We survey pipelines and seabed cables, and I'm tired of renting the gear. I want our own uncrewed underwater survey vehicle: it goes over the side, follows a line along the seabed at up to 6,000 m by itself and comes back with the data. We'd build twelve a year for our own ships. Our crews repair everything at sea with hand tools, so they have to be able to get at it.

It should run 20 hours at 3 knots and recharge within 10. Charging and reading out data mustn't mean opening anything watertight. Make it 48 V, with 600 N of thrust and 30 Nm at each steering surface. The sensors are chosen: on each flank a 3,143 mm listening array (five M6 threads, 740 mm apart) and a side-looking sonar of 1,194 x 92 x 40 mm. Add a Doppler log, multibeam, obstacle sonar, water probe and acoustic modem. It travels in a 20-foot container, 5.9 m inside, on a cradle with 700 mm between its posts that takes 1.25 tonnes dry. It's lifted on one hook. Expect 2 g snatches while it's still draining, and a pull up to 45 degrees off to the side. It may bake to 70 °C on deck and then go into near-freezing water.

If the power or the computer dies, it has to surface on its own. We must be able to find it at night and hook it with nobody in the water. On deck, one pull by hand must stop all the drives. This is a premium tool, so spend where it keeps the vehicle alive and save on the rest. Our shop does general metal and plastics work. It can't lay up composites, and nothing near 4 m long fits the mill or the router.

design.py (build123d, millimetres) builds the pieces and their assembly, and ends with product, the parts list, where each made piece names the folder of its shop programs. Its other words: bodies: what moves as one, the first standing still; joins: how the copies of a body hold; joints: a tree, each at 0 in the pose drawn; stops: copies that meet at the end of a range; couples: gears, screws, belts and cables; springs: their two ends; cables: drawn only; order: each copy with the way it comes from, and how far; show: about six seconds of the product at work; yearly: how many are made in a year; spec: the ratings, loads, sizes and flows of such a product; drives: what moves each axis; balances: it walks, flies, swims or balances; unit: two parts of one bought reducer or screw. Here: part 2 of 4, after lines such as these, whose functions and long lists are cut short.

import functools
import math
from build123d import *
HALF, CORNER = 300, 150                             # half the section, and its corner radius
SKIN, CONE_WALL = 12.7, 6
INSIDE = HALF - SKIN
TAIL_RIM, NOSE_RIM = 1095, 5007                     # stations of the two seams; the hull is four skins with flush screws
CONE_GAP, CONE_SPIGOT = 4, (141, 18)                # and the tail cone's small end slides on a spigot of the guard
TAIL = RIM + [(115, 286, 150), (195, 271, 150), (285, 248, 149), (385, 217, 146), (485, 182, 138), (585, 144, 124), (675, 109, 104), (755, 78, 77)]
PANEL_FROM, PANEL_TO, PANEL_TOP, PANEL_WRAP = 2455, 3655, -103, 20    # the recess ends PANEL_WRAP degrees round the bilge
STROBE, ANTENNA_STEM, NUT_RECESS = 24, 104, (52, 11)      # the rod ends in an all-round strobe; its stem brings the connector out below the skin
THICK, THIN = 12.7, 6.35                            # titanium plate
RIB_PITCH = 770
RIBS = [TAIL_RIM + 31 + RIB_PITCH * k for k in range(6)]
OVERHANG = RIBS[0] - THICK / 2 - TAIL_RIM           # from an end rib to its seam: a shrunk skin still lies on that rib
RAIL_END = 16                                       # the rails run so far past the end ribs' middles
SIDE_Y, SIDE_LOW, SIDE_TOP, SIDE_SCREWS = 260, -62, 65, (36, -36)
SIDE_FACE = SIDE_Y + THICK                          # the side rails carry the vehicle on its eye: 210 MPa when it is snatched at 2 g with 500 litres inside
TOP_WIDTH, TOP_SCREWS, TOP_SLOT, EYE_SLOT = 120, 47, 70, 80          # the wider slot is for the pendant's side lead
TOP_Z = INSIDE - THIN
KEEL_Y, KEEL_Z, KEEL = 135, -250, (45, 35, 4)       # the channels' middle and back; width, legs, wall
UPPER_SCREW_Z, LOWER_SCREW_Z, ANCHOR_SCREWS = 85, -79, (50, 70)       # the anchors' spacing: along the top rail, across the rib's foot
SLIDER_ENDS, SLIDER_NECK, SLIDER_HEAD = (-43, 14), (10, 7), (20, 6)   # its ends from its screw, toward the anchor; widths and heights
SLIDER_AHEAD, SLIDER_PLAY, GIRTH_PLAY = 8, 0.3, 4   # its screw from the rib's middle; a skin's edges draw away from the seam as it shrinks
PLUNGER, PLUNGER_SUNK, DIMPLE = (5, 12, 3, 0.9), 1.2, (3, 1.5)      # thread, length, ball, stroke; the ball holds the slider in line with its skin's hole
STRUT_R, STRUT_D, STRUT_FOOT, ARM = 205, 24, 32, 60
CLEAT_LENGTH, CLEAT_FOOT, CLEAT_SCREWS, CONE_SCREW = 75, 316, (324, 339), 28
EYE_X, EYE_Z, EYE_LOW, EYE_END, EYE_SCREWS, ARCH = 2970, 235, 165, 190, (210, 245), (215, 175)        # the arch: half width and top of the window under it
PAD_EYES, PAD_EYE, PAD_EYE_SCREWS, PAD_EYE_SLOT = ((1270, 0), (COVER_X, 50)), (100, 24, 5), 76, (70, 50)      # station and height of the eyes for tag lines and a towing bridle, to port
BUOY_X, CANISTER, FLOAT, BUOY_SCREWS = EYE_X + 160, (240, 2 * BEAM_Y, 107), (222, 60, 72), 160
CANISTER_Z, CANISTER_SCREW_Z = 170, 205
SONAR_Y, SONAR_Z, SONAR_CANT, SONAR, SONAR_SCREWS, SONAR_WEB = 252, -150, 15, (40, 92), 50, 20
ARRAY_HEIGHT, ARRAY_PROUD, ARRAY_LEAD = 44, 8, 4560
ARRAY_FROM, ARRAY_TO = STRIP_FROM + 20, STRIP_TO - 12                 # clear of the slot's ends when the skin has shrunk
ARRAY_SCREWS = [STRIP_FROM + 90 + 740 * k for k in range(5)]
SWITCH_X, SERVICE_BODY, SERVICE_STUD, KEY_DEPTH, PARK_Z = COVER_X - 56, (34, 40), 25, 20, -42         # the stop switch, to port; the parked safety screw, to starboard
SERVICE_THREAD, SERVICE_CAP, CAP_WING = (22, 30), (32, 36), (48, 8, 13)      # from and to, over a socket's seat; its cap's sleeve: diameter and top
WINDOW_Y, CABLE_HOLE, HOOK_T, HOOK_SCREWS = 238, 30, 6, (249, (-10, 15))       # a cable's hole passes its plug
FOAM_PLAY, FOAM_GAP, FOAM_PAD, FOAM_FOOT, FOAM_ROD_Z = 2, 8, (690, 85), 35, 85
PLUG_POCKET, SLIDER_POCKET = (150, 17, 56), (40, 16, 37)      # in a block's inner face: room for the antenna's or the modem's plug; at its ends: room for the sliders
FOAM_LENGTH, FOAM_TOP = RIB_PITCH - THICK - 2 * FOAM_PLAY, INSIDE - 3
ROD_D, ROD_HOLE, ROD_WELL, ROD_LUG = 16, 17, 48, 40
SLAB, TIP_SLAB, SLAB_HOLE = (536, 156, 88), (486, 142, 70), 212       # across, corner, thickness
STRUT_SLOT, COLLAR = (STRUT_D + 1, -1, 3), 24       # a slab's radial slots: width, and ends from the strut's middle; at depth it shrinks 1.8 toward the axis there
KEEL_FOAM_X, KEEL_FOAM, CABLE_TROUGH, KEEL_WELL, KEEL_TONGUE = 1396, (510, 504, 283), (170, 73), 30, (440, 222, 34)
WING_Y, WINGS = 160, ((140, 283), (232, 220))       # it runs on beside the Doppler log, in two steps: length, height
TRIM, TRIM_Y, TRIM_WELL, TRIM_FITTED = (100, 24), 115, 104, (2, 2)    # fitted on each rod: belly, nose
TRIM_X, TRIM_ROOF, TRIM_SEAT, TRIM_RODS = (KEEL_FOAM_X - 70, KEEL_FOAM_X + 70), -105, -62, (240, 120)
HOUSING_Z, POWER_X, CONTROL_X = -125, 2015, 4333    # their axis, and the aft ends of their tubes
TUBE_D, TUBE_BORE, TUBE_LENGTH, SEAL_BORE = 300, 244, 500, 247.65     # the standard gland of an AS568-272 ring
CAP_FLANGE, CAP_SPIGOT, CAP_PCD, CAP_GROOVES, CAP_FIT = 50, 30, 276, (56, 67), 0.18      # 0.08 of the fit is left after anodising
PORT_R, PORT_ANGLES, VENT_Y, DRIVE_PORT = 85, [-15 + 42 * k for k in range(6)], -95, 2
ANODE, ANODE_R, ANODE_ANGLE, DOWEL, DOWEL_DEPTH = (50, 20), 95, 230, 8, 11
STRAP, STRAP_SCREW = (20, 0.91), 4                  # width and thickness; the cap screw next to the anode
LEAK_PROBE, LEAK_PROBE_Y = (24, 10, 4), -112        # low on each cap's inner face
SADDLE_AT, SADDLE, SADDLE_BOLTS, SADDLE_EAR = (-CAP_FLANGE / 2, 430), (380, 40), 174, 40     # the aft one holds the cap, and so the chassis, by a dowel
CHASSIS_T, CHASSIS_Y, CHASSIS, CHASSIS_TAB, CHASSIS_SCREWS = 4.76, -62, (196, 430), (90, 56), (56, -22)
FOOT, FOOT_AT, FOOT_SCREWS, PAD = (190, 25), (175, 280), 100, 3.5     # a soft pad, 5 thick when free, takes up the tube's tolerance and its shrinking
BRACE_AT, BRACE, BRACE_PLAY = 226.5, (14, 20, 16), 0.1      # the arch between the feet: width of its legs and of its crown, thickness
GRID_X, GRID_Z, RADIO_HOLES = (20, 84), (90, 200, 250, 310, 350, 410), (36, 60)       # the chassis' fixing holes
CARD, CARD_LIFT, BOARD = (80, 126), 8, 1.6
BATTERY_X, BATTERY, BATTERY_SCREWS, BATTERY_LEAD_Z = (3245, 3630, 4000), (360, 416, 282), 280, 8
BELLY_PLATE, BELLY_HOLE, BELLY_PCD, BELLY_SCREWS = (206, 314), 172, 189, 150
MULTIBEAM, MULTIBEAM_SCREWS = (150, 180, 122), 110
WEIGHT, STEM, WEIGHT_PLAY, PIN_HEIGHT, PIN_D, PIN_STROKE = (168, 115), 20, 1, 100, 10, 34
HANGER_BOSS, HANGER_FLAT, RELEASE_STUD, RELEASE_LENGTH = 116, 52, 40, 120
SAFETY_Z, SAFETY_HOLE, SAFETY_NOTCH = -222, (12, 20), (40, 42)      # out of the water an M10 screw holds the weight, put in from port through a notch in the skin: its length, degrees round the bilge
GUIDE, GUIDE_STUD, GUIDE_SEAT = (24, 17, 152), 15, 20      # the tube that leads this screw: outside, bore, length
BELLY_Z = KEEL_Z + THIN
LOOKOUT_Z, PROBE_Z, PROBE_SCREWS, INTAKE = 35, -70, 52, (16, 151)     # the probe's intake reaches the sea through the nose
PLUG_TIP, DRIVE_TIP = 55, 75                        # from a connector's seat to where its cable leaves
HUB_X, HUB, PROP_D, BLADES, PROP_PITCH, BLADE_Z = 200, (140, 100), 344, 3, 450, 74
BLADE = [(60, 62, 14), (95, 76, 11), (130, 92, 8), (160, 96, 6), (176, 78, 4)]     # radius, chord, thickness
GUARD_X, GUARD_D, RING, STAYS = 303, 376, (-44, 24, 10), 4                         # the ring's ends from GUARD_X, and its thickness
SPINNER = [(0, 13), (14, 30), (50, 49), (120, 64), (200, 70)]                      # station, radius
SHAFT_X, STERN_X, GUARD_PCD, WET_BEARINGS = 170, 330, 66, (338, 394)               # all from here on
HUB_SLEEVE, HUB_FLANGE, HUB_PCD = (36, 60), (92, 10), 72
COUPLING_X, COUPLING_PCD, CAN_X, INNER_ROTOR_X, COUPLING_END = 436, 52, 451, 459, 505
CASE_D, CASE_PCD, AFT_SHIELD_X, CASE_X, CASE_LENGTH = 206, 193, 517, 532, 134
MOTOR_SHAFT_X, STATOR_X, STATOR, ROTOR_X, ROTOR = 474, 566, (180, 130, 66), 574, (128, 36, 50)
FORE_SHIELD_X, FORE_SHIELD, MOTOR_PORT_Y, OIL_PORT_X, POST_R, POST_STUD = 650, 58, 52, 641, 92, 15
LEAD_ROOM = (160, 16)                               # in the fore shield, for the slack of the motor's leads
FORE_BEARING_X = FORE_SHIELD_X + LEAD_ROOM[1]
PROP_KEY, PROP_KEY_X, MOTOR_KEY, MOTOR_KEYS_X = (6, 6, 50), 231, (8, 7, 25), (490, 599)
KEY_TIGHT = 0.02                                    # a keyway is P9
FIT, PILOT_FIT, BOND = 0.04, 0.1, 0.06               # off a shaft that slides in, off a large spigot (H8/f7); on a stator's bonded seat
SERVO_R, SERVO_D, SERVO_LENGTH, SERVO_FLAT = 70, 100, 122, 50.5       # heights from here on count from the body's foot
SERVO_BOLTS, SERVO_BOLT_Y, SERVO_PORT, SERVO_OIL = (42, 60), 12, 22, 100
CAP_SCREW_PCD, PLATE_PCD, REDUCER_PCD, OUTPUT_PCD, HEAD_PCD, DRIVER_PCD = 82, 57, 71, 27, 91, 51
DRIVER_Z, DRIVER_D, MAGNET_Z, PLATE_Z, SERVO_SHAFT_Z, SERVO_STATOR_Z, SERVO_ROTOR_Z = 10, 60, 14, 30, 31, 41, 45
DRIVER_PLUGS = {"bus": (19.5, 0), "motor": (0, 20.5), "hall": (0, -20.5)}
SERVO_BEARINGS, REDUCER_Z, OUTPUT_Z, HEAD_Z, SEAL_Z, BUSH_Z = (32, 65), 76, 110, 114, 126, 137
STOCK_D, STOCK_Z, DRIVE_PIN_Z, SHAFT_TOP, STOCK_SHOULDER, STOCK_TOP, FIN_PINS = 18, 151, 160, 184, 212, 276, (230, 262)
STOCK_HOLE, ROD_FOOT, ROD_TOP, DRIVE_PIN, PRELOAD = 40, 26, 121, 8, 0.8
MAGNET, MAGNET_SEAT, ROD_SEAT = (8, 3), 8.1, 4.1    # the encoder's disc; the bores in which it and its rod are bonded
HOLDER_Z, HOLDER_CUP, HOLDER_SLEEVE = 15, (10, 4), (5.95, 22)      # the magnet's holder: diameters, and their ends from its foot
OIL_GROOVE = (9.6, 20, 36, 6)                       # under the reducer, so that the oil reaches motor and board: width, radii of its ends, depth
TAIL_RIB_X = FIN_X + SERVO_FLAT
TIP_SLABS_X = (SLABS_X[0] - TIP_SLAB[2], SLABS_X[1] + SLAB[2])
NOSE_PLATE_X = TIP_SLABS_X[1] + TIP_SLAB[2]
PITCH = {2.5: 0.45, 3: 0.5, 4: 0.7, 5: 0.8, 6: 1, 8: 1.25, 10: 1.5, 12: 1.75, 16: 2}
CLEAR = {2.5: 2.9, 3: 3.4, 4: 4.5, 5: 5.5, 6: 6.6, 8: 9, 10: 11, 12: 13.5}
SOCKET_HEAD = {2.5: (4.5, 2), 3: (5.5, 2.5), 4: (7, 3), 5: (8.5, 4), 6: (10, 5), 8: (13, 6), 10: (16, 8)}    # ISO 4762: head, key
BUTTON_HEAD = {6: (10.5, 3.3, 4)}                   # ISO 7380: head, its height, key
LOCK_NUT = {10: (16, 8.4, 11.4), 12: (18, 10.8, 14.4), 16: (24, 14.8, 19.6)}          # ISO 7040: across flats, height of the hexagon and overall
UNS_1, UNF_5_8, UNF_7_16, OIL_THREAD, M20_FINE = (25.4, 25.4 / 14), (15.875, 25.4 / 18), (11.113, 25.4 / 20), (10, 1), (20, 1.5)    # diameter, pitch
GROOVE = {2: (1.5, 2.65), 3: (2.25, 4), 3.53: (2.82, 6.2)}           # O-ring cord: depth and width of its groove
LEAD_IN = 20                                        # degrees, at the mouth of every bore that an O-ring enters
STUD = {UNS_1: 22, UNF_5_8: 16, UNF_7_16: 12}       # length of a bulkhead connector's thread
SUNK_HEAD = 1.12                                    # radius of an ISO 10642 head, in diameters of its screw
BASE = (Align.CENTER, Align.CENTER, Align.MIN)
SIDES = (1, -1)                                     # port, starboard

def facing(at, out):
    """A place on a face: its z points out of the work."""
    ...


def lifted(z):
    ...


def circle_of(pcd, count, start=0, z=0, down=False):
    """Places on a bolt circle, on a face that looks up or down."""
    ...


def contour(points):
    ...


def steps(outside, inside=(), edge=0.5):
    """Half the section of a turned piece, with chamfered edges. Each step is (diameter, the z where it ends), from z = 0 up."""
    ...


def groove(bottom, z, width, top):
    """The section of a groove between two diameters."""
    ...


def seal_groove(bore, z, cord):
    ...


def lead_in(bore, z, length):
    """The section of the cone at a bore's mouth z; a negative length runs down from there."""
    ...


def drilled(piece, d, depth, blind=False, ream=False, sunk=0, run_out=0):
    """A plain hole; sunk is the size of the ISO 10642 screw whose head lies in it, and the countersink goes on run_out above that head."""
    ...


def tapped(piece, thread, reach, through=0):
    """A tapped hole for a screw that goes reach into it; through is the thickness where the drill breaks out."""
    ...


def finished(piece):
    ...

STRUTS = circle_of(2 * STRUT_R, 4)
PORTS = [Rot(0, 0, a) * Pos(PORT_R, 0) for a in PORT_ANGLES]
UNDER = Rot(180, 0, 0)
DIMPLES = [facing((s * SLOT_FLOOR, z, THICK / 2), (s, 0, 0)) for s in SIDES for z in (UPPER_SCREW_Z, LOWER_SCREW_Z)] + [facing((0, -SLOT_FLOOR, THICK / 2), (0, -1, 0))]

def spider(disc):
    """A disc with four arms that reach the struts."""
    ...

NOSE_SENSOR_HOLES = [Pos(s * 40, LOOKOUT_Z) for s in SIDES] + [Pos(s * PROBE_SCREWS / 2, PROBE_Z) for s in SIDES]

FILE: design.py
def make_nose_plate():
    with BuildPart() as p:
        with BuildSketch():
            add(spider(220))
            with Locations((0, LOOKOUT_Z), (0, PROBE_Z)):
                Circle(CABLE_HOLE / 2, mode=Mode.SUBTRACT)
            with Locations(*STRUTS):
                Circle(CLEAR[10] / 2, mode=Mode.SUBTRACT)
            with Locations(*NOSE_SENSOR_HOLES):
                Circle(CLEAR[6] / 2, mode=Mode.SUBTRACT)
        extrude(amount=THIN)
        with Locations(*circle_of(2 * TRIM_Y, 2, z=THIN)):
            tapped(p, 10, THIN, through=THIN)
    return finished(p)


def strut(outside):
    with BuildPart() as p:
        revolve(steps(outside), Axis.Z)
        with Locations(Pos(0, 0, outside[-1][1]), UNDER):
            tapped(p, 10, 19)
    return finished(p)


def make_tail_strut():
    foot = TAIL_RIB_X + THICK
    return strut([(STRUT_FOOT, TIP_SLABS_X[0] - foot), (STRUT_D, TAIL_RIM + OVERHANG - foot)])


def make_nose_strut():
    return strut([(STRUT_D, NOSE_PLATE_X - NOSE_RIM + OVERHANG)])


def make_trim_weight():
    with BuildPart() as p:
        revolve(steps([TRIM], [(CLEAR[10], TRIM[1])]), Axis.Z)
    return finished(p)


def make_belly_plate():
    with BuildPart() as p:
        with BuildSketch():
            RectangleRounded(*BELLY_PLATE, 10)
            Circle(BELLY_HOLE / 2, mode=Mode.SUBTRACT)
            with PolarLocations(BELLY_PCD / 2, 4, 45):
                Circle(CLEAR[6] / 2, mode=Mode.SUBTRACT)
        extrude(amount=THIN)
        with Locations((0, 0, THIN)), GridLocations(BELLY_SCREWS, 2 * KEEL_Y, 2, 2):
            tapped(p, 6, THIN, through=THIN)
    return finished(p)


# ================================================================ buoyancy
def make_upper_foam():
    """Fills a bay's upper quarter. Two stand pad to pad, and the gap between them vents air and takes a cable from above."""
    with BuildPart() as p:
        with BuildSketch(Plane.YZ):
            RectangleRounded(2 * (INSIDE - FOAM_PLAY), 2 * (INSIDE - FOAM_PLAY), CORNER - SKIN - FOAM_PLAY)
            with Locations((FOAM_GAP, FOAM_FOOT)):
                Rectangle(HALF, FOAM_TOP - FOAM_FOOT, align=Align.MIN, mode=Mode.INTERSECT)
            with Locations((SIDE_Y, FOAM_FOOT)):                      # it rests on the side rail
                Rectangle(HALF, SIDE_TOP - FOAM_FOOT, align=Align.MIN, mode=Mode.SUBTRACT)
            with Locations((0, TOP_Z)):
                Rectangle(TOP_WIDTH / 2 + FOAM_PLAY, SKIN, align=Align.MIN, mode=Mode.SUBTRACT)
        extrude(amount=FOAM_LENGTH / 2, both=True)
        with Locations((0, 0, FOAM_FOOT)):
            Box(FOAM_PAD[0], FOAM_GAP, FOAM_PAD[1], align=(Align.CENTER, Align.MIN, Align.MIN))
        with Locations((0, 0, TOP_Z)):
            Box(*PLUG_POCKET, align=(Align.CENTER, Align.MIN, Align.MAX), mode=Mode.SUBTRACT)
        with BuildSketch(Plane.XZ.offset(-SIDE_Y)):                   # room for the side rail's lug
            with Locations((0, SIDE_TOP)):
                SlotCenterToCenter(2 * (FOAM_ROD_Z - SIDE_TOP), ROD_WELL, rotation=90)
        extrude(amount=-HALF, mode=Mode.SUBTRACT)
        with Locations(*[(s * (FOAM_LENGTH - SLIDER_POCKET[0]) / 2, INSIDE, SIDE_TOP) for s in SIDES]):
            Box(*SLIDER_POCKET, align=(Align.CENTER, Align.MAX, Align.MIN), mode=Mode.SUBTRACT)
        with Locations(facing((0, SIDE_Y, FOAM_ROD_Z), (0, 1, 0))):
            drilled(p, ROD_HOLE, SIDE_Y)
    return finished(p)


def make_eye_foam():
    """An upper block with a channel for a lifting beam."""
    with BuildPart() as p:
        add(make_upper_foam())
        with Locations((0, 0, EYE_LOW - FOAM_PLAY)):
            Box(RIB_PITCH, TOP_WIDTH + 2 * FOAM_PLAY, HALF, align=BASE, mode=Mode.SUBTRACT)
    return finished(p)


def make_cross_rod():
    with BuildPart() as p:
        Cylinder(ROD_D / 2, 2 * SIDE_Y, align=BASE)
        with Locations(UNDER, (0, 0, 2 * SIDE_Y)):
            tapped(p, 8, 14)
    return finished(p)


def make_keel_foam():
    height = KEEL_FOAM[2]
    with BuildPart() as p:
        Box(*KEEL_FOAM, align=BASE)
        for length, top in WINGS:
            with Locations(*[((KEEL_FOAM[0] + length) / 2, s * (WING_Y + KEEL_FOAM[1] / 2) / 2) for s in SIDES]):
                Box(length, KEEL_FOAM[1] / 2 - WING_Y, top, align=BASE)
        with BuildSketch(Plane.YZ):
            with Locations((0, -KEEL_Z)):
                RectangleRounded(2 * (INSIDE - FOAM_PLAY), 2 * (INSIDE - FOAM_PLAY), CORNER - SKIN - FOAM_PLAY)
        extrude(amount=RIB_PITCH, both=True, mode=Mode.INTERSECT)
        Box(*KEEL_TONGUE, align=(Align.CENTER, Align.CENTER, Align.MAX))      # between the keel rails
        with Locations((0, 0, height - CABLE_TROUGH[1])):
            Box(KEEL_FOAM[0], *CABLE_TROUGH, align=BASE, mode=Mode.SUBTRACT)
        with Locations(*[(0, s * KEEL_Y, height - KEEL_WELL) for s in SIDES]):
            Cylinder(ROD_WELL / 2, KEEL_WELL, align=BASE, mode=Mode.SUBTRACT)
            drilled(p, ROD_HOLE, height - KEEL_WELL)
        with Locations(*[(x - KEEL_FOAM_X, 0, TRIM_ROOF - KEEL_Z) for x in TRIM_X]):
            Cylinder(TRIM_WELL / 2, height, align=(Align.CENTER, Align.CENTER, Align.MAX), mode=Mode.SUBTRACT)
        with Locations(*[(x - KEEL_FOAM_X, 0, TRIM_SEAT - KEEL_Z) for x in TRIM_X]):
            Cylinder(ROD_WELL / 2, height, align=BASE, mode=Mode.SUBTRACT)
            drilled(p, CLEAR[10], TRIM_SEAT - TRIM_ROOF)
    return finished(p)


def slab(across, corner, thickness):
    """Four radial slots keep it centred on the struts, and let it shrink."""
    width, inner, outer = STRUT_SLOT
    with BuildPart() as p:
        with BuildSketch():
            RectangleRounded(across, across, corner)
            Circle(SLAB_HOLE / 2, mode=Mode.SUBTRACT)
            with PolarLocations(STRUT_R + (inner + outer) / 2, 4):
                SlotCenterToCenter(outer - inner, width, mode=Mode.SUBTRACT)
        extrude(amount=thickness)
    return finished(p)


def make_seam_foam():
    """The slab next to an end rib. Its collar floors the gap between the cone and the long skins."""
    across, corner, _ = SLAB
    rails = RAIL_END - THICK / 2
    thickness, wide = SLAB[2] + math.floor(rails), 2 * FOAM_PLAY
    with BuildPart() as p:
        add(slab(across, corner, thickness))
        with BuildSketch(Plane.XY.offset(thickness)):
            RectangleRounded(2 * (INSIDE - FOAM_PLAY), 2 * (INSIDE - FOAM_PLAY), CORNER - SKIN)
            with PolarLocations(CLEAT_FOOT, 4, 45):                   # room for the cleats and the sliders
                Rectangle(HALF, THICK + wide, mode=Mode.SUBTRACT)
            with Locations(*[(dimple.position.X, dimple.position.Y) for dimple in DIMPLES]):
                Rectangle(SLIDER_HEAD[0] + 2 * GIRTH_PLAY + wide, SLIDER_HEAD[0] + 2 * GIRTH_PLAY + wide, mode=Mode.SUBTRACT)
            RectangleRounded(across, across, corner, mode=Mode.SUBTRACT)
        extrude(amount=-COLLAR)
        with BuildSketch(Plane.XY.offset(thickness)):                 # and for the rails' ends
            with Locations(*[(s * (SIDE_Y + 25), (UPPER_SCREW_Z + LOWER_SCREW_Z) / 2) for s in SIDES]):
                Rectangle(50 + wide, UPPER_SCREW_Z - LOWER_SCREW_Z)
            with Locations((0, TOP_Z + 25)):
                Rectangle(TOP_WIDTH + wide, 50 + wide)
            with Locations(*[(s * KEEL_Y, KEEL_Z - 25) for s in SIDES]):
                Rectangle(KEEL[0] + wide, 50 + wide)
        extrude(amount=-math.floor(rails) - FOAM_PLAY, mode=Mode.SUBTRACT)
    return finished(p)


def make_end_foam():
    return slab(*SLAB)


def make_tip_foam():
    return slab(*TIP_SLAB)


# ================================================================ pressure housings
def make_housing_tube():
    seat, ramp = CAP_SPIGOT + 2, (SEAL_BORE - TUBE_BORE) / 2 / math.tan(math.radians(LEAD_IN))
    with BuildPart() as p:
        revolve(steps([(TUBE_D, TUBE_LENGTH)], [(SEAL_BORE, seat), (TUBE_BORE, TUBE_LENGTH - seat), (SEAL_BORE, TUBE_LENGTH)], edge=1), Axis.Z)
        for z, way in ((0, 1), (TUBE_LENGTH, -1)):
            revolve(lead_in(SEAL_BORE, z, 4 * way), Axis.Z, mode=Mode.SUBTRACT)
            revolve(lead_in(TUBE_BORE, z + way * seat, way * ramp), Axis.Z, mode=Mode.SUBTRACT)      # for the chassis' pads
        with Locations(*circle_of(CAP_PCD, 6, down=True), *circle_of(CAP_PCD, 6, z=TUBE_LENGTH)):
            tapped(p, 6, 11)
    return finished(p)


CHASSIS_HOLES = [Pos(s * CHASSIS_SCREWS[0] / 2, CHASSIS_SCREWS[1]) for s in SIDES]
ANODE_SEAT, DOWEL_SEAT = Rot(0, 0, ANODE_ANGLE) * Pos(ANODE_R, 0) * UNDER, facing((0, -TUBE_D / 2, CAP_FLANGE / 2), (0, -1, 0))


def cap(drive_port=None):
    thickness = CAP_FLANGE + CAP_SPIGOT
    with BuildPart() as p:
        revolve(steps([(TUBE_D, CAP_FLANGE), (SEAL_BORE - CAP_FIT, thickness)], edge=1), Axis.Z)
        for z in CAP_GROOVES:
            revolve(seal_groove(SEAL_BORE, z, 3.53), Axis.Z, mode=Mode.SUBTRACT)
        with Locations(*circle_of(CAP_PCD, 6, down=True)):
            drilled(p, CLEAR[6], CAP_FLANGE)
        for k, port in enumerate([*PORTS, Pos(0, VENT_Y)]):
            size = UNS_1 if k == drive_port else UNF_5_8
            with Locations(port * UNDER):
                tapped(p, size, STUD[size], through=thickness)
        with Locations(ANODE_SEAT):
            tapped(p, 6, 10)
        with Locations(DOWEL_SEAT):
            drilled(p, DOWEL - 0.02, DOWEL_DEPTH + 2, blind=True, ream=True)
        with Locations(*[Pos(0, 0, thickness) * place for place in CHASSIS_HOLES]):
            tapped(p, 6, 7.5)
    return finished(p)


def make_housing_cap():
    return cap()


def make_drive_cap():
    """The power housing's aft cap, with a larger port for the propeller motor's cable."""
    return cap(DRIVE_PORT)


STRAP_WAY = Vector(circle_of(CAP_PCD, 6)[STRAP_SCREW].position) - ANODE_SEAT.position


def make_bond_strap():
    """Lies under the anode, and under a cap screw's head."""
    with BuildPart() as p:
        with BuildSketch():
            Circle(ANODE[0] / 2)
            with Locations((STRAP_WAY.length / 2, 0)):
                SlotCenterToCenter(STRAP_WAY.length, STRAP[0])
            with Locations((0, 0), (STRAP_WAY.length, 0)):
                Circle(CLEAR[6] / 2, mode=Mode.SUBTRACT)
        extrude(amount=STRAP[1])
    return finished(p)


CHASSIS_BEND = 6
CARD_HOLES = [(x, z) for x in GRID_X for z in GRID_Z[:2]]
UNIT_HOLES = [(s * x, z) for s in SIDES for x in GRID_X for z in GRID_Z if (s * x, z) not in CARD_HOLES] + [(s * GRID_X[0], z) for s in SIDES for z in RADIO_HOLES]
FOOT_SEATS = [facing((s * FOOT_SCREWS / 2, CHASSIS_Y, z), (0, 1, 0)) for z in FOOT_AT for s in SIDES]
BRACE_SEATS = [facing((s * (CHASSIS[0] - BRACE[0]) / 2, CHASSIS_Y - CHASSIS_T, BRACE_AT), (0, -1, 0)) for s in SIDES]
CHASSIS_PLAN = [(CHASSIS_TAB[0] / 2, 0), (CHASSIS_TAB[0] / 2, 35), (CHASSIS[0] / 2, 70), (CHASSIS[0] / 2, CHASSIS[1])]


def make_chassis():
    """A shelf along Z from a cap's inner face, with a tab bent up against that face."""
    with BuildPart() as p:
        with BuildSketch(Plane.YZ):
            for grow, mode in ((CHASSIS_T, Mode.ADD), (0, Mode.SUBTRACT)):
                with Locations((CHASSIS_Y - grow, CHASSIS_T - grow)):
                    RectangleRounded(2 * HALF, 2 * HALF, CHASSIS_BEND + grow, align=Align.MIN, mode=mode)
            with Locations((CHASSIS_Y + CHASSIS_TAB[1], 0)):
                Rectangle(HALF, CHASSIS[1], align=(Align.MAX, Align.MIN), mode=Mode.INTERSECT)
        extrude(amount=HALF, both=True)
        with BuildSketch(Plane.XZ):
            Polygon(*CHASSIS_PLAN, *[(-x, z) for x, z in CHASSIS_PLAN[::-1]], align=None)
        extrude(amount=HALF, both=True, mode=Mode.INTERSECT)
        with Locations(*[place * UNDER for place in CHASSIS_HOLES]):
            drilled(p, CLEAR[6], CHASSIS_T)
        with Locations(*[facing((x, CHASSIS_Y, z), (0, 1, 0)) for x, z in UNIT_HOLES], *BRACE_SEATS):
            drilled(p, CLEAR[4], CHASSIS_T)
        with Locations(*[facing((x, CHASSIS_Y, z), (0, 1, 0)) for x, z in CARD_HOLES]):
            tapped(p, 3, CHASSIS_T, through=CHASSIS_T)
        with Locations(*FOOT_SEATS):
            drilled(p, CLEAR[4], CHASSIS_T, sunk=4)
    return finished(p)


def make_chassis_foot():
    """Carries the shelf, and leads the units' heat through its pad into the tube."""
    top = CHASSIS_Y - CHASSIS_T
    with BuildPart() as p:
        with BuildSketch():
            Circle(TUBE_BORE / 2 - PAD)
            with Locations((0, top)):
                Rectangle(FOOT[0], TUBE_BORE, align=(Align.CENTER, Align.MAX), mode=Mode.INTERSECT)
        extrude(amount=FOOT[1])
        with Locations(*[facing((s * FOOT_SCREWS / 2, top, FOOT[1] / 2), (0, 1, 0)) for s in SIDES]):
            tapped(p, 4, 7.5)
    return finished(p)


def make_chassis_brace():
    """Stands on the shelf and bears on the top of the bore, so that the feet's pads stay squeezed. The leads pass through it."""
    leg, crown, thickness = BRACE
    radius = TUBE_BORE / 2 - BRACE_PLAY
    with BuildSketch() as window:
        Circle(radius - crown)
        Rectangle(CHASSIS[0] - 2 * leg, TUBE_BORE, mode=Mode.INTERSECT)
        fillet(window.vertices(), 20)
        Rectangle(CHASSIS[0] - 2 * leg, TUBE_BORE, align=(Align.CENTER, Align.MAX))
    with BuildPart() as p:
        with BuildSketch():
            Circle(radius)
            with Locations((0, CHASSIS_Y)):
                Rectangle(CHASSIS[0], TUBE_BORE, align=(Align.CENTER, Align.MIN), mode=Mode.INTERSECT)
            add(window.sketch, mode=Mode.SUBTRACT)
        extrude(amount=thickness)
        with Locations(*[facing((seat.position.X, CHASSIS_Y, thickness / 2), (0, -1, 0)) for seat in BRACE_SEATS]):
            tapped(p, 4, 11.5)
    return finished(p)


def make_foot_pad():
    with BuildPart() as p:
        with BuildSketch():
            Circle(TUBE_BORE / 2 + 0.3)
            Circle(TUBE_BORE / 2 - PAD, mode=Mode.SUBTRACT)
            Rectangle(FOOT[0], TUBE_BORE, align=(Align.CENTER, Align.MAX), mode=Mode.INTERSECT)
        extrude(amount=FOOT[1])
    return p.part


def make_saddle():
    width, thickness = SADDLE
    foot = KEEL_Z - HOUSING_Z
    half = [(102, foot - KEEL[1]), (102, foot), (width / 2, foot), (width / 2, -1)]
    with BuildPart() as p:
        with BuildSketch() as outline:
            Polygon(*half, *[(-x, y) for x, y in half[::-1]], align=None)
            fillet(outline.vertices().filter_by_position(Axis.Y, foot - 41, foot + 1), 7)
            Circle(TUBE_D / 2, mode=Mode.SUBTRACT)
        extrude(amount=thickness)
        with Locations(*[facing((s * KEEL_Y, foot, thickness / 2), (0, -1, 0)) for s in SIDES]):
            tapped(p, 8, 21)
        with Locations(*[facing((s * SADDLE_BOLTS, -1, thickness / 2), (0, 1, 0)) for s in SIDES]):
            tapped(p, 10, 28)
        with Locations(facing((0, foot - KEEL[1], thickness / 2), (0, -1, 0))):
            drilled(p, DOWEL, KEEL[1] - foot - TUBE_D / 2 + 1, ream=True)
    return finished(p)


def make_saddle_cap():
    """The two bolts draw it onto the tube across a gap of 2."""
    width, thickness = SADDLE
    with BuildPart() as p:
        with BuildSketch() as outline:
            Circle(TUBE_D / 2 + 9)
            Rectangle(width, 2 * (1 + SADDLE_EAR))
            fillet(outline.vertices().filter_by(lambda v: v.Y > 1 and abs(v.X) < SADDLE_BOLTS), 7)
            Circle(TUBE_D / 2, mode=Mode.SUBTRACT)
            with Locations((0, 1)):
                Rectangle(2 * width, width, align=(Align.CENTER, Align.MAX), mode=Mode.SUBTRACT)
        extrude(amount=thickness)
        with Locations(*[facing((s * SADDLE_BOLTS, 1 + SADDLE_EAR, thickness / 2), (0, 1, 0)) for s in SIDES]):
            drilled(p, CLEAR[10], SADDLE_EAR)
    return finished(p)


CARD_FIXINGS = (GRID_X[1] - GRID_X[0], GRID_Z[1] - GRID_Z[0])


def card():
    with BuildPart() as p:
        with BuildSketch():
            Rectangle(*CARD)
            with GridLocations(*CARD_FIXINGS, 2, 2):
                Circle(1.6, mode=Mode.SUBTRACT)
        extrude(amount=BOARD)
    return finished(p)


def make_distribution_board():
    return card()


def make_autopilot_board():
    return card()


# ================================================================ drop weight
def make_drop_weight():
    pin = BELLY_Z + PIN_HEIGHT + HALF
    with BuildPart() as p:
        revolve(steps([WEIGHT, (STEM, pin + 16)], edge=1), Axis.Z)
        with Locations(facing((0, STEM / 2, pin - WEIGHT_PLAY / 2), (0, 1, 0))):
            drilled(p, PIN_D + WEIGHT_PLAY, STEM)
        with Locations(facing((0, WEIGHT[0] / 2, HALF + SAFETY_Z - WEIGHT_PLAY / 2), (0, 1, 0))):      # for the safety screw's tip
            drilled(p, *SAFETY_HOLE, blind=True)
    return finished(p)

def make_weight_hanger():
    top, roof = PIN_HEIGHT + 20, WEIGHT[1] + WEIGHT_PLAY - HALF - BELLY_Z
    with BuildPart() as p:
        revolve(steps([(BELLY_PLATE[0], 76), (HANGER_BOSS, top)], [(BELLY_HOLE, roof), (STEM + 3, top)], edge=1), Axis.Z)
        with Locations((0, HANGER_FLAT, PIN_HEIGHT - 21)):
            Box(HANGER_BOSS, 10, 50, align=(Align.CENTER, Align.MIN, Align.MIN), mode=Mode.SUBTRACT)
        with Locations(*circle_of(BELLY_PCD, 4, 45, down=True)):
            tapped(p, 6, 14)
        with Locations(facing((0, HANGER_FLAT, PIN_HEIGHT), (0, 1, 0))):
            tapped(p, M20_FINE, RELEASE_STUD, through=HANGER_FLAT - 4)
        with Locations(facing((0, -HANGER_BOSS / 2, PIN_HEIGHT), (0, -1, 0))):
            drilled(p, PIN_D + 0.3, HANGER_BOSS / 2 - 6)
        with Locations(facing((0, BELLY_PLATE[0] / 2, SAFETY_Z - BELLY_Z), (0, 1, 0))):
            tapped(p, M20_FINE, GUIDE_STUD + 2, through=(BELLY_PLATE[0] - BELLY_HOLE) / 2 + 1)
    return finished(p)


GUIDE_THREAD = (*M20_FINE, 0, GUIDE_STUD - 3)


def make_safety_guide():
    """Leads the safety screw in from the flank on its key, so that no hand goes under the weight."""
    outside, bore, length = GUIDE
    with BuildPart() as p:
        revolve(steps([(M20_FINE[0], GUIDE_STUD), (outside, length)]), Axis.Z)
        revolve(groove(17.7, GUIDE_THREAD[3], 3, M20_FINE[0]), Axis.Z, mode=Mode.SUBTRACT)
        with Locations((0, 0, GUIDE_SEAT)):
            Cylinder(bore / 2, length, align=BASE, mode=Mode.SUBTRACT)
        with Locations(UNDER):
            tapped(p, 10, GUIDE_SEAT, through=GUIDE_SEAT)
        with Locations(facing((0, outside / 2, length - 12), (0, 1, 0))):     # for a tommy bar
            drilled(p, 5, outside)
    return finished(p)


# ================================================================ propeller and its drive: Z points forward
def keyway(key, radius, z, tight=KEY_TIGHT):
    """The room of a DIN 6885 A key in a shaft; it looks along X."""
    with BuildPart() as room:
        with BuildSketch(Plane.YZ.offset(radius - key[1] / 2 - 0.5)):
            with Locations((0, z)):
                SlotOverall(key[2], key[0] - tight, rotation=90)
        extrude(amount=key[1])
    return room.part


def keyed_bore(d, key):
    with BuildSketch() as bore:
        Circle(d / 2)
        Rectangle(d / 2 + key[1] / 2 - 0.2, key[0], align=(Align.MIN, Align.CENTER))
    return bore.sketch


def make_propeller():
    """Right-handed."""
    with BuildPart() as blade:
        for radius, chord, thickness in BLADE:
            with BuildSketch(Plane(origin=(radius, 0, BLADE_Z), x_dir=(0, 1, 0), z_dir=(1, 0, 0))):
                Ellipse(chord / 2, thickness / 2, rotation=math.degrees(math.atan(PROP_PITCH / (2 * math.pi * radius))))
        loft()
        Cylinder(PROP_D / 2, 4 * HUB[1], mode=Mode.INTERSECT)
    with BuildPart() as p:
        Cylinder(HUB[0] / 2, HUB[1], align=BASE)
        with BuildSketch():                         # the spinner's register
            Circle(HUB[0] / 2 - 4.5)
            Circle(HUB[0] / 2 - 10, mode=Mode.SUBTRACT)
        extrude(amount=-5)
        with PolarLocations(0, BLADES, 30):
            add(blade.part)
        seat = HUB_SLEEVE[1] - HUB_FLANGE[1]
        revolve(contour([(0, 0), (HUB_SLEEVE[0] / 2 + 0.15, 0), (HUB_SLEEVE[0] / 2 + 0.15, seat), (HUB_FLANGE[0] / 2 + 1, seat), (HUB_FLANGE[0] / 2 + 1, HUB[1]), (0, HUB[1])]), Axis.Z, mode=Mode.SUBTRACT)
        with Locations(*circle_of(HUB_PCD, 6, down=True)):
            drilled(p, CLEAR[6], seat)
    return finished(p)


def make_propeller_hub():
    """Takes the key and the nut's clamp, so that the nylon bears only its six screws."""
    d, length = HUB_SLEEVE
    with BuildPart() as p:
        revolve(steps([(d, length - HUB_FLANGE[1]), (HUB_FLANGE[0], length)], [(20, length)]), Axis.Z)
        extrude(keyed_bore(20, PROP_KEY), length, mode=Mode.SUBTRACT)
        with Locations(*circle_of(HUB_PCD, 6, z=length)):
            tapped(p, 6, HUB_FLANGE[1], through=HUB_FLANGE[1])
    return finished(p)


def make_spinner():
    with BuildPart() as p:
        with BuildSketch(Plane.XZ):
            with BuildLine():
                outer = Spline([(r, z) for z, r in SPINNER])
                inner = Spline([(r - 4, z) for z, r in SPINNER[2:]])
                Line(outer @ 1, inner @ 1)
                Polyline(inner @ 0, (12, SPINNER[2][0]), (12, SHAFT_X), (CLEAR[6] / 2, SHAFT_X), (CLEAR[6] / 2, SHAFT_X - 19), (6.5, SHAFT_X - 19), (6.5, 0), outer @ 0)
            make_face()
        revolve(axis=Axis.Z)
        with Locations(*[facing((0, 0, z), (1, 0, 0)) for z in (SPINNER[2][0] + 10, SHAFT_X - 30)]):      # its hollow floods from the screw's bore
            Cylinder(3, 26, mode=Mode.SUBTRACT)
    return finished(p)


def make_guard():
    """Its hub closes the tail cone and holds the wet bearings in; four stays carry the ring."""
    aft, fore, thickness = RING
    seat, mouth = STERN_X - GUARD_X, TAIL_RIM - TAIL[-1][0] - GUARD_X - CONE_GAP
    spigot, end = CONE_SPIGOT[0] / 2, mouth + CONE_SPIGOT[1]
    with BuildPart() as p:
        revolve(contour([(21, 0), (HUB[0] / 2, 0), (TAIL[-1][1] - 1, mouth), (spigot, mouth), (spigot, end), (42.2, end), (42.2, seat), (23.3, seat), (23.3, WET_BEARINGS[0] - GUARD_X), (21, WET_BEARINGS[0] - GUARD_X)]), Axis.Z)
        with BuildSketch(Plane.XZ):
            with Locations((GUARD_D / 2 - thickness / 2, (aft + fore) / 2)):
                SlotOverall(fore - aft, thickness, rotation=90)
        revolve(axis=Axis.Z)
        with BuildPart(mode=Mode.PRIVATE) as stay:
            with BuildSketch(Plane.YZ.offset(60)):
                with Locations((0, 12)):
                    SlotOverall(22, 14, rotation=90)
            extrude(amount=GUARD_D / 2 - thickness / 2 - 60)
        with PolarLocations(0, STAYS):
            add(stay.part)
        with Locations(*circle_of(GUARD_PCD, 4, 45, down=True)):
            drilled(p, CLEAR[6], seat)
            drilled(p, 13, seat - 14)
    return finished(p)


PROP_THREAD = (16, 2, 0, 29)                        # diameter, pitch, from, to


def make_propeller_shaft():
    at = lambda station: station - SHAFT_X
    with BuildPart() as p:
        revolve(steps([(16, at(HUB_X + 3)), (20 - FIT, at(GUARD_X)), (23, at(WET_BEARINGS[0] - 2)), (25, at(WET_BEARINGS[1] + 12)), (31, at(COUPLING_X - 8)), (70, at(COUPLING_X)), (30 - FIT, at(COUPLING_X + 4))]), Axis.Z)
        d, pitch, _, end = PROP_THREAD
        revolve(groove(d - 1.5 * pitch, end, 2 * pitch, d), Axis.Z, mode=Mode.SUBTRACT)
        add(keyway(PROP_KEY, 10, at(PROP_KEY_X)), mode=Mode.SUBTRACT)
        with Locations(UNDER):
            tapped(p, 6, 10)
        with Locations(*circle_of(COUPLING_PCD, 4, 45, at(COUPLING_X))):
            drilled(p, CLEAR[6], 8)
    return finished(p)


def spacer(outside, inside):
    length = WET_BEARINGS[1] - WET_BEARINGS[0] - 12
    with BuildPart() as p:
        revolve(steps([(outside, length)], [(inside, length)], edge=0.3), Axis.Z)
    return finished(p)


def make_inner_spacer():
    return spacer(31, 25.1)


def make_outer_spacer():
    return spacer(46.9, 41)


def make_thrust_sleeve():
    """The hub nut clamps hub, sleeve and both bearings' inner rings against the shaft's shoulder."""
    start = HUB_X + HUB_SLEEVE[1]
    length = WET_BEARINGS[0] - start
    with BuildPart() as p:
        revolve(steps([(38, length - 2), (31, length)], [(20, GUARD_X - 3 - start), (25.5, length)]), Axis.Z)
    return finished(p)


def make_stern_housing():
    """Flooded: it carries the wet bearings, and its bell covers the coupling."""
    length = AFT_SHIELD_X + 3 - STERN_X
    with BuildPart() as p:
        revolve(steps([(84, 82), (160, length - 12), (CASE_D, length)], [(47, WET_BEARINGS[1] + 12 - STERN_X), (41, 90), (146, length - 8), (156, length)]), Axis.Z)
        with Locations(*circle_of(GUARD_PCD, 4, 45, down=True)):
            tapped(p, 6, 10)
        with Locations(*circle_of(124, 4, 0, 82, down=True)):
            drilled(p, 12, 8)
        with Locations(*circle_of(CASE_PCD, 6, 15, length)):
            drilled(p, CLEAR[6], 12)
    return finished(p)


CAN_GROOVE = AFT_SHIELD_X + 3 - CAN_X


def make_can():
    """Stands between the two magnet rotors and keeps the oil in; acetal, so that it carries no eddy currents."""
    face = AFT_SHIELD_X - CAN_X
    with BuildPart() as p:
        revolve(steps([(114, face - 5), (155.8, face), (118 - 2 * FIT, face + 9)], [(0, 4), (109, face + 9)]), Axis.Z)
        revolve(seal_groove(118, CAN_GROOVE, 3), Axis.Z, mode=Mode.SUBTRACT)
    return finished(p)


SHIELD_GROOVE = 6


def make_aft_shield():
    face = CASE_X - AFT_SHIELD_X
    with BuildPart() as p:
        revolve(steps([(156 - PILOT_FIT, 3), (CASE_D, face), (174 - PILOT_FIT, face + 16)], [(118, 10), (54, face), (62, face + 16)]), Axis.Z)
        revolve(lead_in(118, 0, 3), Axis.Z, mode=Mode.SUBTRACT)
        revolve(seal_groove(174, face + SHIELD_GROOVE, 3), Axis.Z, mode=Mode.SUBTRACT)
        with Locations(*circle_of(CASE_PCD, 6, 15, face)):
            drilled(p, CLEAR[6], 12)
    return finished(p)


def make_motor_case():
    with BuildPart() as p:
        revolve(steps([(CASE_D, CASE_LENGTH)], [(174, STATOR_X - CASE_X), (STATOR[0] + BOND, CASE_LENGTH)], edge=1), Axis.Z)
        revolve(lead_in(174, 0, 3), Axis.Z, mode=Mode.SUBTRACT)
        revolve(lead_in(STATOR[0] + BOND, CASE_LENGTH, -3), Axis.Z, mode=Mode.SUBTRACT)
        with Locations(*circle_of(CASE_PCD, 6, 15, down=True), *circle_of(CASE_PCD, 6, 15, CASE_LENGTH)):
            tapped(p, 6, 13)
        with Locations(facing((0, -CASE_D / 2, OIL_PORT_X - CASE_X), (0, -1, 0))):
            tapped(p, OIL_THREAD, 14, through=14)
    return finished(p)


def make_fore_shield():
    with BuildPart() as p:
        revolve(steps([(STATOR[0] - FIT, 16), (CASE_D, FORE_SHIELD)], [LEAD_ROOM, (62, LEAD_ROOM[1] + 19), (48, LEAD_ROOM[1] + 22), (0, FORE_SHIELD)]), Axis.Z)
        revolve(seal_groove(STATOR[0], SHIELD_GROOVE, 3), Axis.Z, mode=Mode.SUBTRACT)
        with Locations(*circle_of(CASE_PCD, 6, 15, FORE_SHIELD)):
            drilled(p, CLEAR[6], FORE_SHIELD - 16)
        with Locations(*circle_of(2 * POST_R, 4, 0, FORE_SHIELD)):
            tapped(p, 10, POST_STUD)
        for port, size in zip(circle_of(2 * MOTOR_PORT_Y, 2, 0, FORE_SHIELD), (UNS_1, UNF_5_8)):
            with Locations(port):
                tapped(p, size, STUD[size], through=FORE_SHIELD - LEAD_ROOM[1])
    return finished(p)


def make_motor_shaft():
    at = lambda station: station - MOTOR_SHAFT_X
    shoulder = at(ROTOR_X + ROTOR[2])
    with BuildPart() as p:
        revolve(steps([(25 - FIT, at(COUPLING_END)), (30, at(CASE_X + 16)), (ROTOR[1] - FIT, shoulder), (46, shoulder + 10), (36, at(FORE_BEARING_X)), (30, at(FORE_BEARING_X + 15))]), Axis.Z)
        for station, d in zip(MOTOR_KEYS_X, (25, ROTOR[1])):
            add(keyway(MOTOR_KEY, d / 2, at(station)), mode=Mode.SUBTRACT)
        with Locations(UNDER):
            tapped(p, 6, 12)
    return finished(p)


POST_THREAD = (10, 1.5, 0, POST_STUD - 3)


def make_motor_post():
    length = POST_STUD + TAIL_RIB_X - FORE_SHIELD_X - FORE_SHIELD
    with BuildPart() as p:
        revolve(steps([(10, POST_STUD), (20, length)]), Axis.Z)
        revolve(groove(7.7, POST_THREAD[3], 3, 10), Axis.Z, mode=Mode.SUBTRACT)
        with Locations((0, 0, length)):
            tapped(p, 8, 12.5)
        with Locations(facing((10, 0, 30), (1, 0, 0))):               # for a tommy bar
            drilled(p, 5, 20)
    return finished(p)


# ================================================================ fin servo: Z points out along the stock, X forward
SERVO_BOLT_SEATS = [facing((SERVO_FLAT, s * SERVO_BOLT_Y, z), (1, 0, 0)) for z in SERVO_BOLTS for s in SIDES]
SERVO_PORT_SEAT = facing((SERVO_FLAT, 0, SERVO_PORT), (1, 0, 0))
SERVO_OIL_SEAT = facing((-SERVO_D / 2, 0, SERVO_OIL), (-1, 0, 0))
SPIGOT_GROOVE = 2.5
SERVO_BELT = (108, 8, 74)                           # diameter, from, to


def make_servo_body():
    with BuildPart() as p:
        revolve(steps([(SERVO_D, SERVO_BELT[1]), (SERVO_BELT[0], SERVO_BELT[2]), (SERVO_D, SERVO_LENGTH)],
                      [(64, PLATE_Z + 9), (50 + BOND, SERVO_BEARINGS[1]), (24, SERVO_BEARINGS[1] + 6), (21, REDUCER_Z - 3), (48, REDUCER_Z), (82, SERVO_LENGTH)]), Axis.Z)
        revolve(lead_in(64, 0, 2), Axis.Z, mode=Mode.SUBTRACT)
        revolve(lead_in(82, SERVO_LENGTH, -2), Axis.Z, mode=Mode.SUBTRACT)
        with Locations((SERVO_FLAT, 0, 0)):
            Box(10, SERVO_D, SERVO_LENGTH, align=(Align.MIN, Align.CENTER, Align.MIN), mode=Mode.SUBTRACT)
        with BuildSketch(Plane.XY.offset(REDUCER_Z)):
            width, inner, outer, depth = OIL_GROOVE
            with Locations((0, (inner + outer) / 2)):
                SlotCenterToCenter(outer - inner, width, rotation=90)
        extrude(amount=-depth, mode=Mode.SUBTRACT)
        with Locations(*circle_of(CAP_SCREW_PCD, 4, 45, down=True), *circle_of(HEAD_PCD, 6, 30, SERVO_LENGTH)):
            tapped(p, 4, 8)
        with Locations(*circle_of(PLATE_PCD, 3, 60, PLATE_Z + 9, down=True)):
            tapped(p, 3, 7)
        with Locations(*circle_of(REDUCER_PCD, 6, 0, REDUCER_Z)):
            tapped(p, 4, 9)
        with Locations(*SERVO_BOLT_SEATS):
            tapped(p, 6, 7.5)
        with Locations(SERVO_PORT_SEAT):
            tapped(p, UNF_7_16, 12, through=SERVO_FLAT - 31)
        with Locations(SERVO_OIL_SEAT):
            tapped(p, OIL_THREAD, 10, through=10)
    return finished(p)


def make_servo_cap():
    """Closes the body's foot, and carries the driver board on its rim."""
    with BuildPart() as p:
        revolve(steps([(SERVO_D, 8), (64 - 2 * FIT, 8 + DRIVER_Z)], [(0, 5 + DRIVER_Z), (44, 8 + DRIVER_Z)]), Axis.Z)
        revolve(seal_groove(64, 8 + 2 * SPIGOT_GROOVE, 2), Axis.Z, mode=Mode.SUBTRACT)
        with Locations(*circle_of(CAP_SCREW_PCD, 4, 45, down=True)):
            drilled(p, CLEAR[4], 8)
        with Locations(*circle_of(DRIVER_PCD, 3, 60, 8 + DRIVER_Z)):
            tapped(p, 2.5, 6.5)
    return finished(p)


LEAD_HOLES = circle_of(2 * DRIVER_PLUGS["motor"][1], 2, 90, 9)


def make_bearing_plate():
    with BuildPart() as p:
        revolve(steps([(64 - FIT, 9)], [(20, SERVO_BEARINGS[0] - PRELOAD - PLATE_Z), (24, 9)], edge=0.3), Axis.Z)
        with Locations(*circle_of(PLATE_PCD, 3, 60, 9)):
            drilled(p, CLEAR[3], 9)
        with Locations(*LEAD_HOLES):                # for the motor's leads and the oil
            drilled(p, 7, 9)
    return finished(p)


WAVE_FLAT = 4.3


def make_servo_shaft():
    at = lambda z: z - SERVO_SHAFT_Z
    length = at(REDUCER_Z + 16)
    with BuildPart() as p:
        revolve(steps([(12, at(SERVO_BEARINGS[0] + 6)), (14 - FIT, at(SERVO_ROTOR_Z + 16)), (15.5, at(SERVO_BEARINGS[1])), (12, at(SERVO_BEARINGS[1] + 7)), (10 - FIT / 2, length)], [(6.1, length)], edge=0.3), Axis.Z)
        with Locations((WAVE_FLAT, 0, at(REDUCER_Z - 1))):
            Box(5, 12, length, align=(Align.MIN, Align.CENTER, Align.MIN), mode=Mode.SUBTRACT)
    return finished(p)


def make_output_shaft():
    with BuildPart() as p:
        revolve(steps([(10 - FIT / 2, 3), (38, 9), (STOCK_D - FIT, SHAFT_TOP - OUTPUT_Z)]), Axis.Z)
        with Locations(UNDER):
            drilled(p, ROD_SEAT, ROD_TOP - OUTPUT_Z, blind=True)
        with Locations((0, 0, SHAFT_TOP - OUTPUT_Z)):
            tapped(p, 6, 10)
        with Locations(*circle_of(OUTPUT_PCD, 6, 0, 3, down=True)):
            drilled(p, CLEAR[5], 6)
        with Locations(facing((STOCK_D / 2, 0, DRIVE_PIN_Z - OUTPUT_Z), (1, 0, 0))):
            drilled(p, DRIVE_PIN - 0.03, STOCK_D, ream=True)
    return finished(p)


def make_encoder_rod():
    with BuildPart() as p:
        Cylinder(2, ROD_TOP - ROD_FOOT, align=BASE)
    return finished(p)


def make_magnet_holder():
    """On the encoder rod's foot. Its sleeve runs in the bore of the servo shaft, and so keeps the magnet in its cup centred over the encoder"""
    length = HOLDER_SLEEVE[1]
    with BuildPart() as p:
        revolve(steps([HOLDER_CUP, HOLDER_SLEEVE], [(MAGNET_SEAT, MAGNET_Z + MAGNET[1] - HOLDER_Z), (0, length)], edge=0.3), Axis.Z)
        with Locations((0, 0, length)):
            drilled(p, ROD_SEAT, HOLDER_Z + length - ROD_FOOT, blind=True)
    return finished(p)


STOP_SLOT = (20.8, 11)                              # lets the drive pin swing 20 degrees each way, so that the fins clear the cradle's posts


def make_servo_head():
    at = lambda z: z - HEAD_Z
    top = at(DRIVE_PIN_Z + 6)
    with BuildPart() as p:
        revolve(steps([(82 - PILOT_FIT, at(SERVO_LENGTH)), (SERVO_D, at(SERVO_LENGTH + 8)), (44, top)], [(40, at(SEAL_Z)), (30, at(SEAL_Z + 7)), (18.6, at(BUSH_Z)), (20, at(BUSH_Z + 12)), (31, top)]), Axis.Z)
        revolve(seal_groove(82, SPIGOT_GROOVE, 2), Axis.Z, mode=Mode.SUBTRACT)
        with Locations((0, 0, top - STOP_SLOT[1])):
            Box(50, *STOP_SLOT, align=BASE, mode=Mode.SUBTRACT)
        with Locations(*circle_of(HEAD_PCD, 6, 30, at(SERVO_LENGTH + 8))):
            drilled(p, CLEAR[4], 8)
    return finished(p)


STOCK_SLOT = (DRIVE_PIN + 0.05, DRIVE_PIN_Z + 5 - STOCK_Z)


def make_fin_stock():
    """Plugs through the tail cone onto the output shaft; its slot takes the drive pin."""
    at = lambda z: z - STOCK_Z
    with BuildPart() as p:
        revolve(steps([(28, at(STOCK_SHOULDER)), (STOCK_D - FIT, at(STOCK_TOP))], [(STOCK_D, at(SHAFT_TOP)), (0, at(SHAFT_TOP + 10)), (10.5, at(STOCK_TOP))]), Axis.Z)
        with Locations(lifted(at(SHAFT_TOP)) * UNDER):
            drilled(p, CLEAR[6], 10)
        Box(30, *STOCK_SLOT, align=BASE, mode=Mode.SUBTRACT)
        with Locations(*[facing((0, STOCK_D / 2, at(z)), (0, 1, 0)) for z in FIN_PINS]):
            drilled(p, 5, STOCK_D)
    return finished(p)


def make_driver_board():
    with BuildPart() as p:
        with BuildSketch():
            Circle(DRIVER_D / 2)
            with PolarLocations(DRIVER_PCD / 2, 3, 60):
                Circle(1.35, mode=Mode.SUBTRACT)
        extrude(amount=BOARD)
    return finished(p)


# ================================================================ standard parts and bought units
def rings(*rows):
    """A bought part's round body: (diameter, from, to) for each step."""
    with BuildPart() as p:
        for d, start, end in rows:
            with Locations((0, 0, start)):
                Cylinder(d / 2, end - start, align=BASE)
    return p.part


def ring(outside, inside, length):
    with BuildPart() as p:
        revolve(steps([(outside, length)], [(inside, length)], edge=0.3), Axis.Z)
    return p.part


def hexagon(across, start, end):
    with BuildPart() as p:
        with BuildSketch(Plane.XY.offset(start)):
            RegularPolygon(across / 2, 6, major_radius=False)
        extrude(amount=end - start)
    return p.part


@functools.cache
def standard(name):
    """A screw, nut, washer, pin or rod by its standard's name."""
    kind, size = name.split()
    d, length = (*map(float, size.lstrip("M").split("x")), 0)[:2]
    with BuildPart() as p:
        if kind == "ISO4762":
            add(rings((d, -length, 0), (SOCKET_HEAD[d][0], 0, d)))
            add(hexagon(SOCKET_HEAD[d][1], 0.45 * d, d), mode=Mode.SUBTRACT)
        elif kind == "ISO7380":
            head, high, key = BUTTON_HEAD[d]
            with BuildSketch(Plane.XZ):
                with BuildLine():
                    side = Polyline((0.6 * key, high), (0, high), (0, -length), (d / 2, -length), (d / 2, 0), (head / 2, 0), (head / 2, 0.08 * d))
                    RadiusArc(side @ 0, side @ 1, d)
                make_face()
            revolve(axis=Axis.Z)
            add(hexagon(key, 0.2 * d, high), mode=Mode.SUBTRACT)
        elif kind == "ISO10642":
            revolve(contour([(0, 0), (0, -length), (d / 2, -length), (d / 2, -0.62 * d), (SUNK_HEAD * d, 0)]), Axis.Z)
            add(hexagon(0.6 * d, -0.4 * d, 0), mode=Mode.SUBTRACT)
        elif kind == "TAPPING":
            add(rings((d, -length, 0), (2 * d, 0, 0.7 * d)))
        elif kind == "ISO7040":
            across, low, high = LOCK_NUT[d]
            add([hexagon(across, 0, low), rings((1.4 * d, low, high))])
            add(rings((d, 0, 2 * d)), mode=Mode.SUBTRACT)
        elif kind == "ISO4035":
            add(hexagon(1.5 * d, 0, d / 2))
            add(rings((d, 0, d)), mode=Mode.SUBTRACT)
        elif kind == "ISO7089":
            add(ring(*{6: (12, 6.4, 1.6), 12: (24, 13, 2.5), 16: (30, 17, 3)}[d]))
        elif kind == "ROD":
            add(rings((d, -length, 0)))
        else:
            revolve(steps([(d, length)]), Axis.Z)
    return p.part


def o_ring(bore, cord):
    """As fitted: stretched 0.5 to 2 % onto the floor of its groove."""
    with BuildPart() as p:
        Torus(bore / 2 - GROOVE[cord][0] + cord / 2, cord / 2)
    return p.part


def bearing(bore, outside, width, outer):
    """One ring of a ball bearing; the row of balls is a band on the inner ring that runs in the outer ring's groove."""
    land, balls = bore + 0.32 * (outside - bore), bore + 0.75 * (outside - bore)
    with BuildPart() as p:
        if outer:
            revolve(steps([(outside, width)], [(balls - 1, 0.25 * width - 0.02), (balls + 0.1, 0.75 * width + 0.02), (balls - 1, width)], edge=0.3), Axis.Z)
        else:
            revolve(steps([(land, 0.25 * width), (balls, 0.75 * width), (land, width)], [(bore, width)], edge=0.3), Axis.Z)
    return p.part


def parallel_key(key):
    return keyway(key, key[1] / 2 + 0.5, 0, tight=0)


def thread(size, start, end, male=False):
    d, pitch = size if isinstance(size, tuple) else (size, PITCH[size])
    return {"male": male, "d": d, "pitch": pitch, "from": list(start), "to": list(end)}


def threads_at(size, points, z, depth):
    return [thread(size, (x, y, z), (x, y, z + depth)) for x, y in points]


def around(pcd, count, start=0):
    return [tuple(place.position)[:2] for place in circle_of(pcd, count, start)]


def corners(length, width):
    return [(a * length / 2, b * width / 2) for a in SIDES for b in SIDES]


def stud(size, length):
    return [thread(size, (0, 0, 0), (0, 0, -length), male=True)]


SLEEVE = {UNS_1: (28, 1.5), UNF_5_8: (18, 1.5), UNF_7_16: (14, 1.5)}                  # a connector's locking thread
UNITS = {   # size, middle on the chassis, spacing of its four screws
    "Inverter": ((92, 135, 45), (-52, 145), (64, 110)), "Contactor": ((84, 76, 52), (-52, 280), (64, 60)), "Main fuse": ((84, 76, 30), (-52, 380), (64, 60)),
    "Converter": ((84, 180, 30), (52, 330), (64, 160)), "Navigator": ((96, 140, 66), (-52, 145), (64, 110)), "Computer": ((190, 184, 60), (0, 330), (168, 160)),
    "Radio": ((84, 48, 28), (0, sum(RADIO_HOLES) / 2), (2 * GRID_X[0], RADIO_HOLES[1] - RADIO_HOLES[0]))}
CONTROL_UNITS = ("Navigator", "Computer", "Radio")
CONNECTORS = {"Drive": UNS_1, "Power": UNF_5_8, "Signal": UNF_5_8, "Antenna": UNF_5_8, "Servo": UNF_7_16}
TERMINAL = 10                                       # height of a unit's terminal block
ARRAY_MID, PANEL_MID = (ARRAY_FROM + ARRAY_TO) / 2, (PANEL_FROM + PANEL_TO) / 2
THREADS = {
    "Battery": threads_at(8, corners(BATTERY_SCREWS, 2 * KEEL_Y), 0, 20),
    "Doppler log": threads_at(6, around(BELLY_PCD, 4, 45), 0, 16),
    "Multibeam sonar": threads_at(6, corners(MULTIBEAM_SCREWS, 2 * KEEL_Y), 0, 12),
    "Acoustic modem": threads_at(6, around(90, 2), 0, 14) + [thread(SLEEVE[UNF_5_8], (0, 0, -11), (0, 0, -30), male=True)],
    "Obstacle sonar": threads_at(6, around(80, 2), 0, 14),
    "Sea probe": threads_at(6, around(PROBE_SCREWS, 2), 0, 14),
    "Pinger": threads_at(6, [(0, 0)], 0, 12),
    "Compensator": threads_at(6, around(44, 2, 90), 0, 16),
    "Receiving array": threads_at(6, [(x - ARRAY_MID, 0) for x in ARRAY_SCREWS], 0, 14),
    "Side sonar": threads_at(6, [(x - PANEL_MID, s * SONAR_SCREWS / 2) for x in RIBS[2:4] for s in SIDES], 0, 14),
    "Outer magnet rotor": threads_at(6, around(COUPLING_PCD, 4, 45), 0, 11),
    "Flexspline": threads_at(5, around(OUTPUT_PCD, 6), 37, -9),
    "Recovery canister": [thread(6, (x, y, CANISTER_SCREW_Z - CANISTER_Z), (x, y - math.copysign(14, y), CANISTER_SCREW_Z - CANISTER_Z)) for x, y in corners(BUOY_SCREWS, CANISTER[1])],
    "Recovery float": threads_at(5, around(BUOY_SCREWS, 2), FLOAT[2], -10),
    "Antenna": [thread(M20_FINE, (0, 0, 24 - ANTENNA_STEM), (0, 0, -ANTENNA_STEM), male=True), thread(SLEEVE[UNF_5_8], (0, 0, -ANTENNA_STEM - 11), (0, 0, -ANTENNA_STEM - 30), male=True)],
    **dict.fromkeys(("Charging socket", "Data socket"), stud(M20_FINE, SERVICE_STUD) + [thread(SLEEVE[UNF_5_8], *[(0, 0, z) for z in SERVICE_THREAD], male=True)]),
    **dict.fromkeys(("Key cap", "Data cap"), [thread(SLEEVE[UNF_5_8], (0, 0, SERVICE_THREAD[0]), (0, 0, SERVICE_THREAD[1] + 1))]),
    "Stop switch": stud(M20_FINE, SERVICE_STUD), "Release actuator": stud(M20_FINE, RELEASE_STUD),
    "Oil nipple": stud(OIL_THREAD, 9), "Slider plunger": stud(*PLUNGER[:2]), **dict.fromkeys(("Vent plug", "Relief valve"), stud(UNF_5_8, STUD[UNF_5_8])),
    **{f"{kind} socket": stud(size, STUD[size]) + [thread(SLEEVE[size], (0, 0, 11), (0, 0, 30), male=True)] for kind, size in CONNECTORS.items()},
    **{f"{kind} plug": threads_at(SLEEVE[size], [(0, 0)], 11, 20) for kind, size in CONNECTORS.items()},
    **{name: threads_at(4, corners(*screws), 0, 10) for name, (_, _, screws) in UNITS.items()}}


def tap(name):
    """Cuts a bought unit's tapped holes."""
    for hole in [hole for hole in THREADS[name] if not hole["male"]]:
        start, end = Vector(hole["from"]), Vector(hole["to"])
        add(Solid.make_cylinder(hole["d"] / 2, (end - start).length, Plane(start, z_dir=end - start)), mode=Mode.SUBTRACT)


def round_unit(name, *rows):
    with BuildPart() as p:
        add(rings(*rows))
        tap(name)
    return p.part


def fitting(size, length, across, *rows):
    """A threaded stud under a hexagon, with what stands on it."""
    with BuildPart() as p:
        add([rings((size[0], -length, 0), *rows), hexagon(across, 0, 10)])
    return p.part


def socket(size):
    return fitting(size, STUD[size], SLEEVE[size][0] + 5, (SLEEVE[size][0], 10, 30))


def plug(size, tip=PLUG_TIP):
    with BuildPart() as p:
        add(rings((SLEEVE[size][0] + 8, 11, 40), (SLEEVE[size][0] + 1, 40, tip)))
        add(rings((SLEEVE[size][0], 11, 31)), mode=Mode.SUBTRACT)
    return p.part


def service_socket():
    return fitting(M20_FINE, SERVICE_STUD, 24, (16, 10, SERVICE_THREAD[0]), (SLEEVE[UNF_5_8][0], *SERVICE_THREAD))


def service_cap():
    """Five turns undo it, by its fluted sleeve or by its wing, which stands out of the well and takes a lanyard."""
    (d, top), (start, end) = SERVICE_CAP, SERVICE_THREAD
    with BuildPart() as p:
        with BuildSketch(Plane.XY.offset(start)):
            Circle(d / 2)
            with PolarLocations(d / 2 + 1.5, 8, 22.5):
                Circle(3.5, mode=Mode.SUBTRACT)
        extrude(amount=top - start)
        add(rings((SLEEVE[UNF_5_8][0], start, end + 1)), mode=Mode.SUBTRACT)
        with BuildSketch(Plane.XZ), Locations((0, top + CAP_WING[2] / 2)):
            RectangleRounded(CAP_WING[0], CAP_WING[2], 4)
            with Locations((CAP_WING[0] / 2 - 7, 0)):
                Circle(2.5, mode=Mode.SUBTRACT)
        extrude(amount=CAP_WING[1] / 2, both=True)
    return p.part


def make_pad_eye():
    length, width, thickness = PAD_EYE
    rod, bow = 10, 20
    rise = HALF + ARRAY_PROUD - SIDE_FACE - bow - rod / 2
    with BuildPart() as p:
        with BuildSketch():
            SlotOverall(length, width)
            with PolarLocations(PAD_EYE_SCREWS / 2, 2):
                Circle(CLEAR[8] / 2, mode=Mode.SUBTRACT)
        extrude(amount=thickness)
        with Locations((bow, 0), (-bow, 0)):
            Cylinder(rod / 2, rise, align=BASE)
        with BuildSketch(Plane.XY.offset(rise)), Locations((-bow, 0)):
            Circle(rod / 2)
        revolve(axis=Axis((0, 0, rise), (0, 1, 0)), revolution_arc=180)
    return p.part


def make_slider_plunger():
    d, length, ball, stroke = PLUNGER
    with BuildPart() as p:
        add(rings((d, -length, 0)))
        add(hexagon(d / 2, -3, 0), mode=Mode.SUBTRACT)
        with Locations((0, 0, ball / 2 - length - stroke)):
            Sphere(ball / 2)
    return p.part


def make_leak_probe():
    with BuildPart() as p:
        Box(*LEAK_PROBE, align=BASE)
    return p.part


def chassis_unit(name):
    length, width, height = UNITS[name][0]
    with BuildPart() as p:
        Box(length, width, height, align=BASE)
        fillet(p.edges().filter_by(Axis.Z), 4)
        with Locations((0, 0, height)):
            Box(length - 16, width - 16, TERMINAL, align=BASE)
        tap(name)
    return p.part
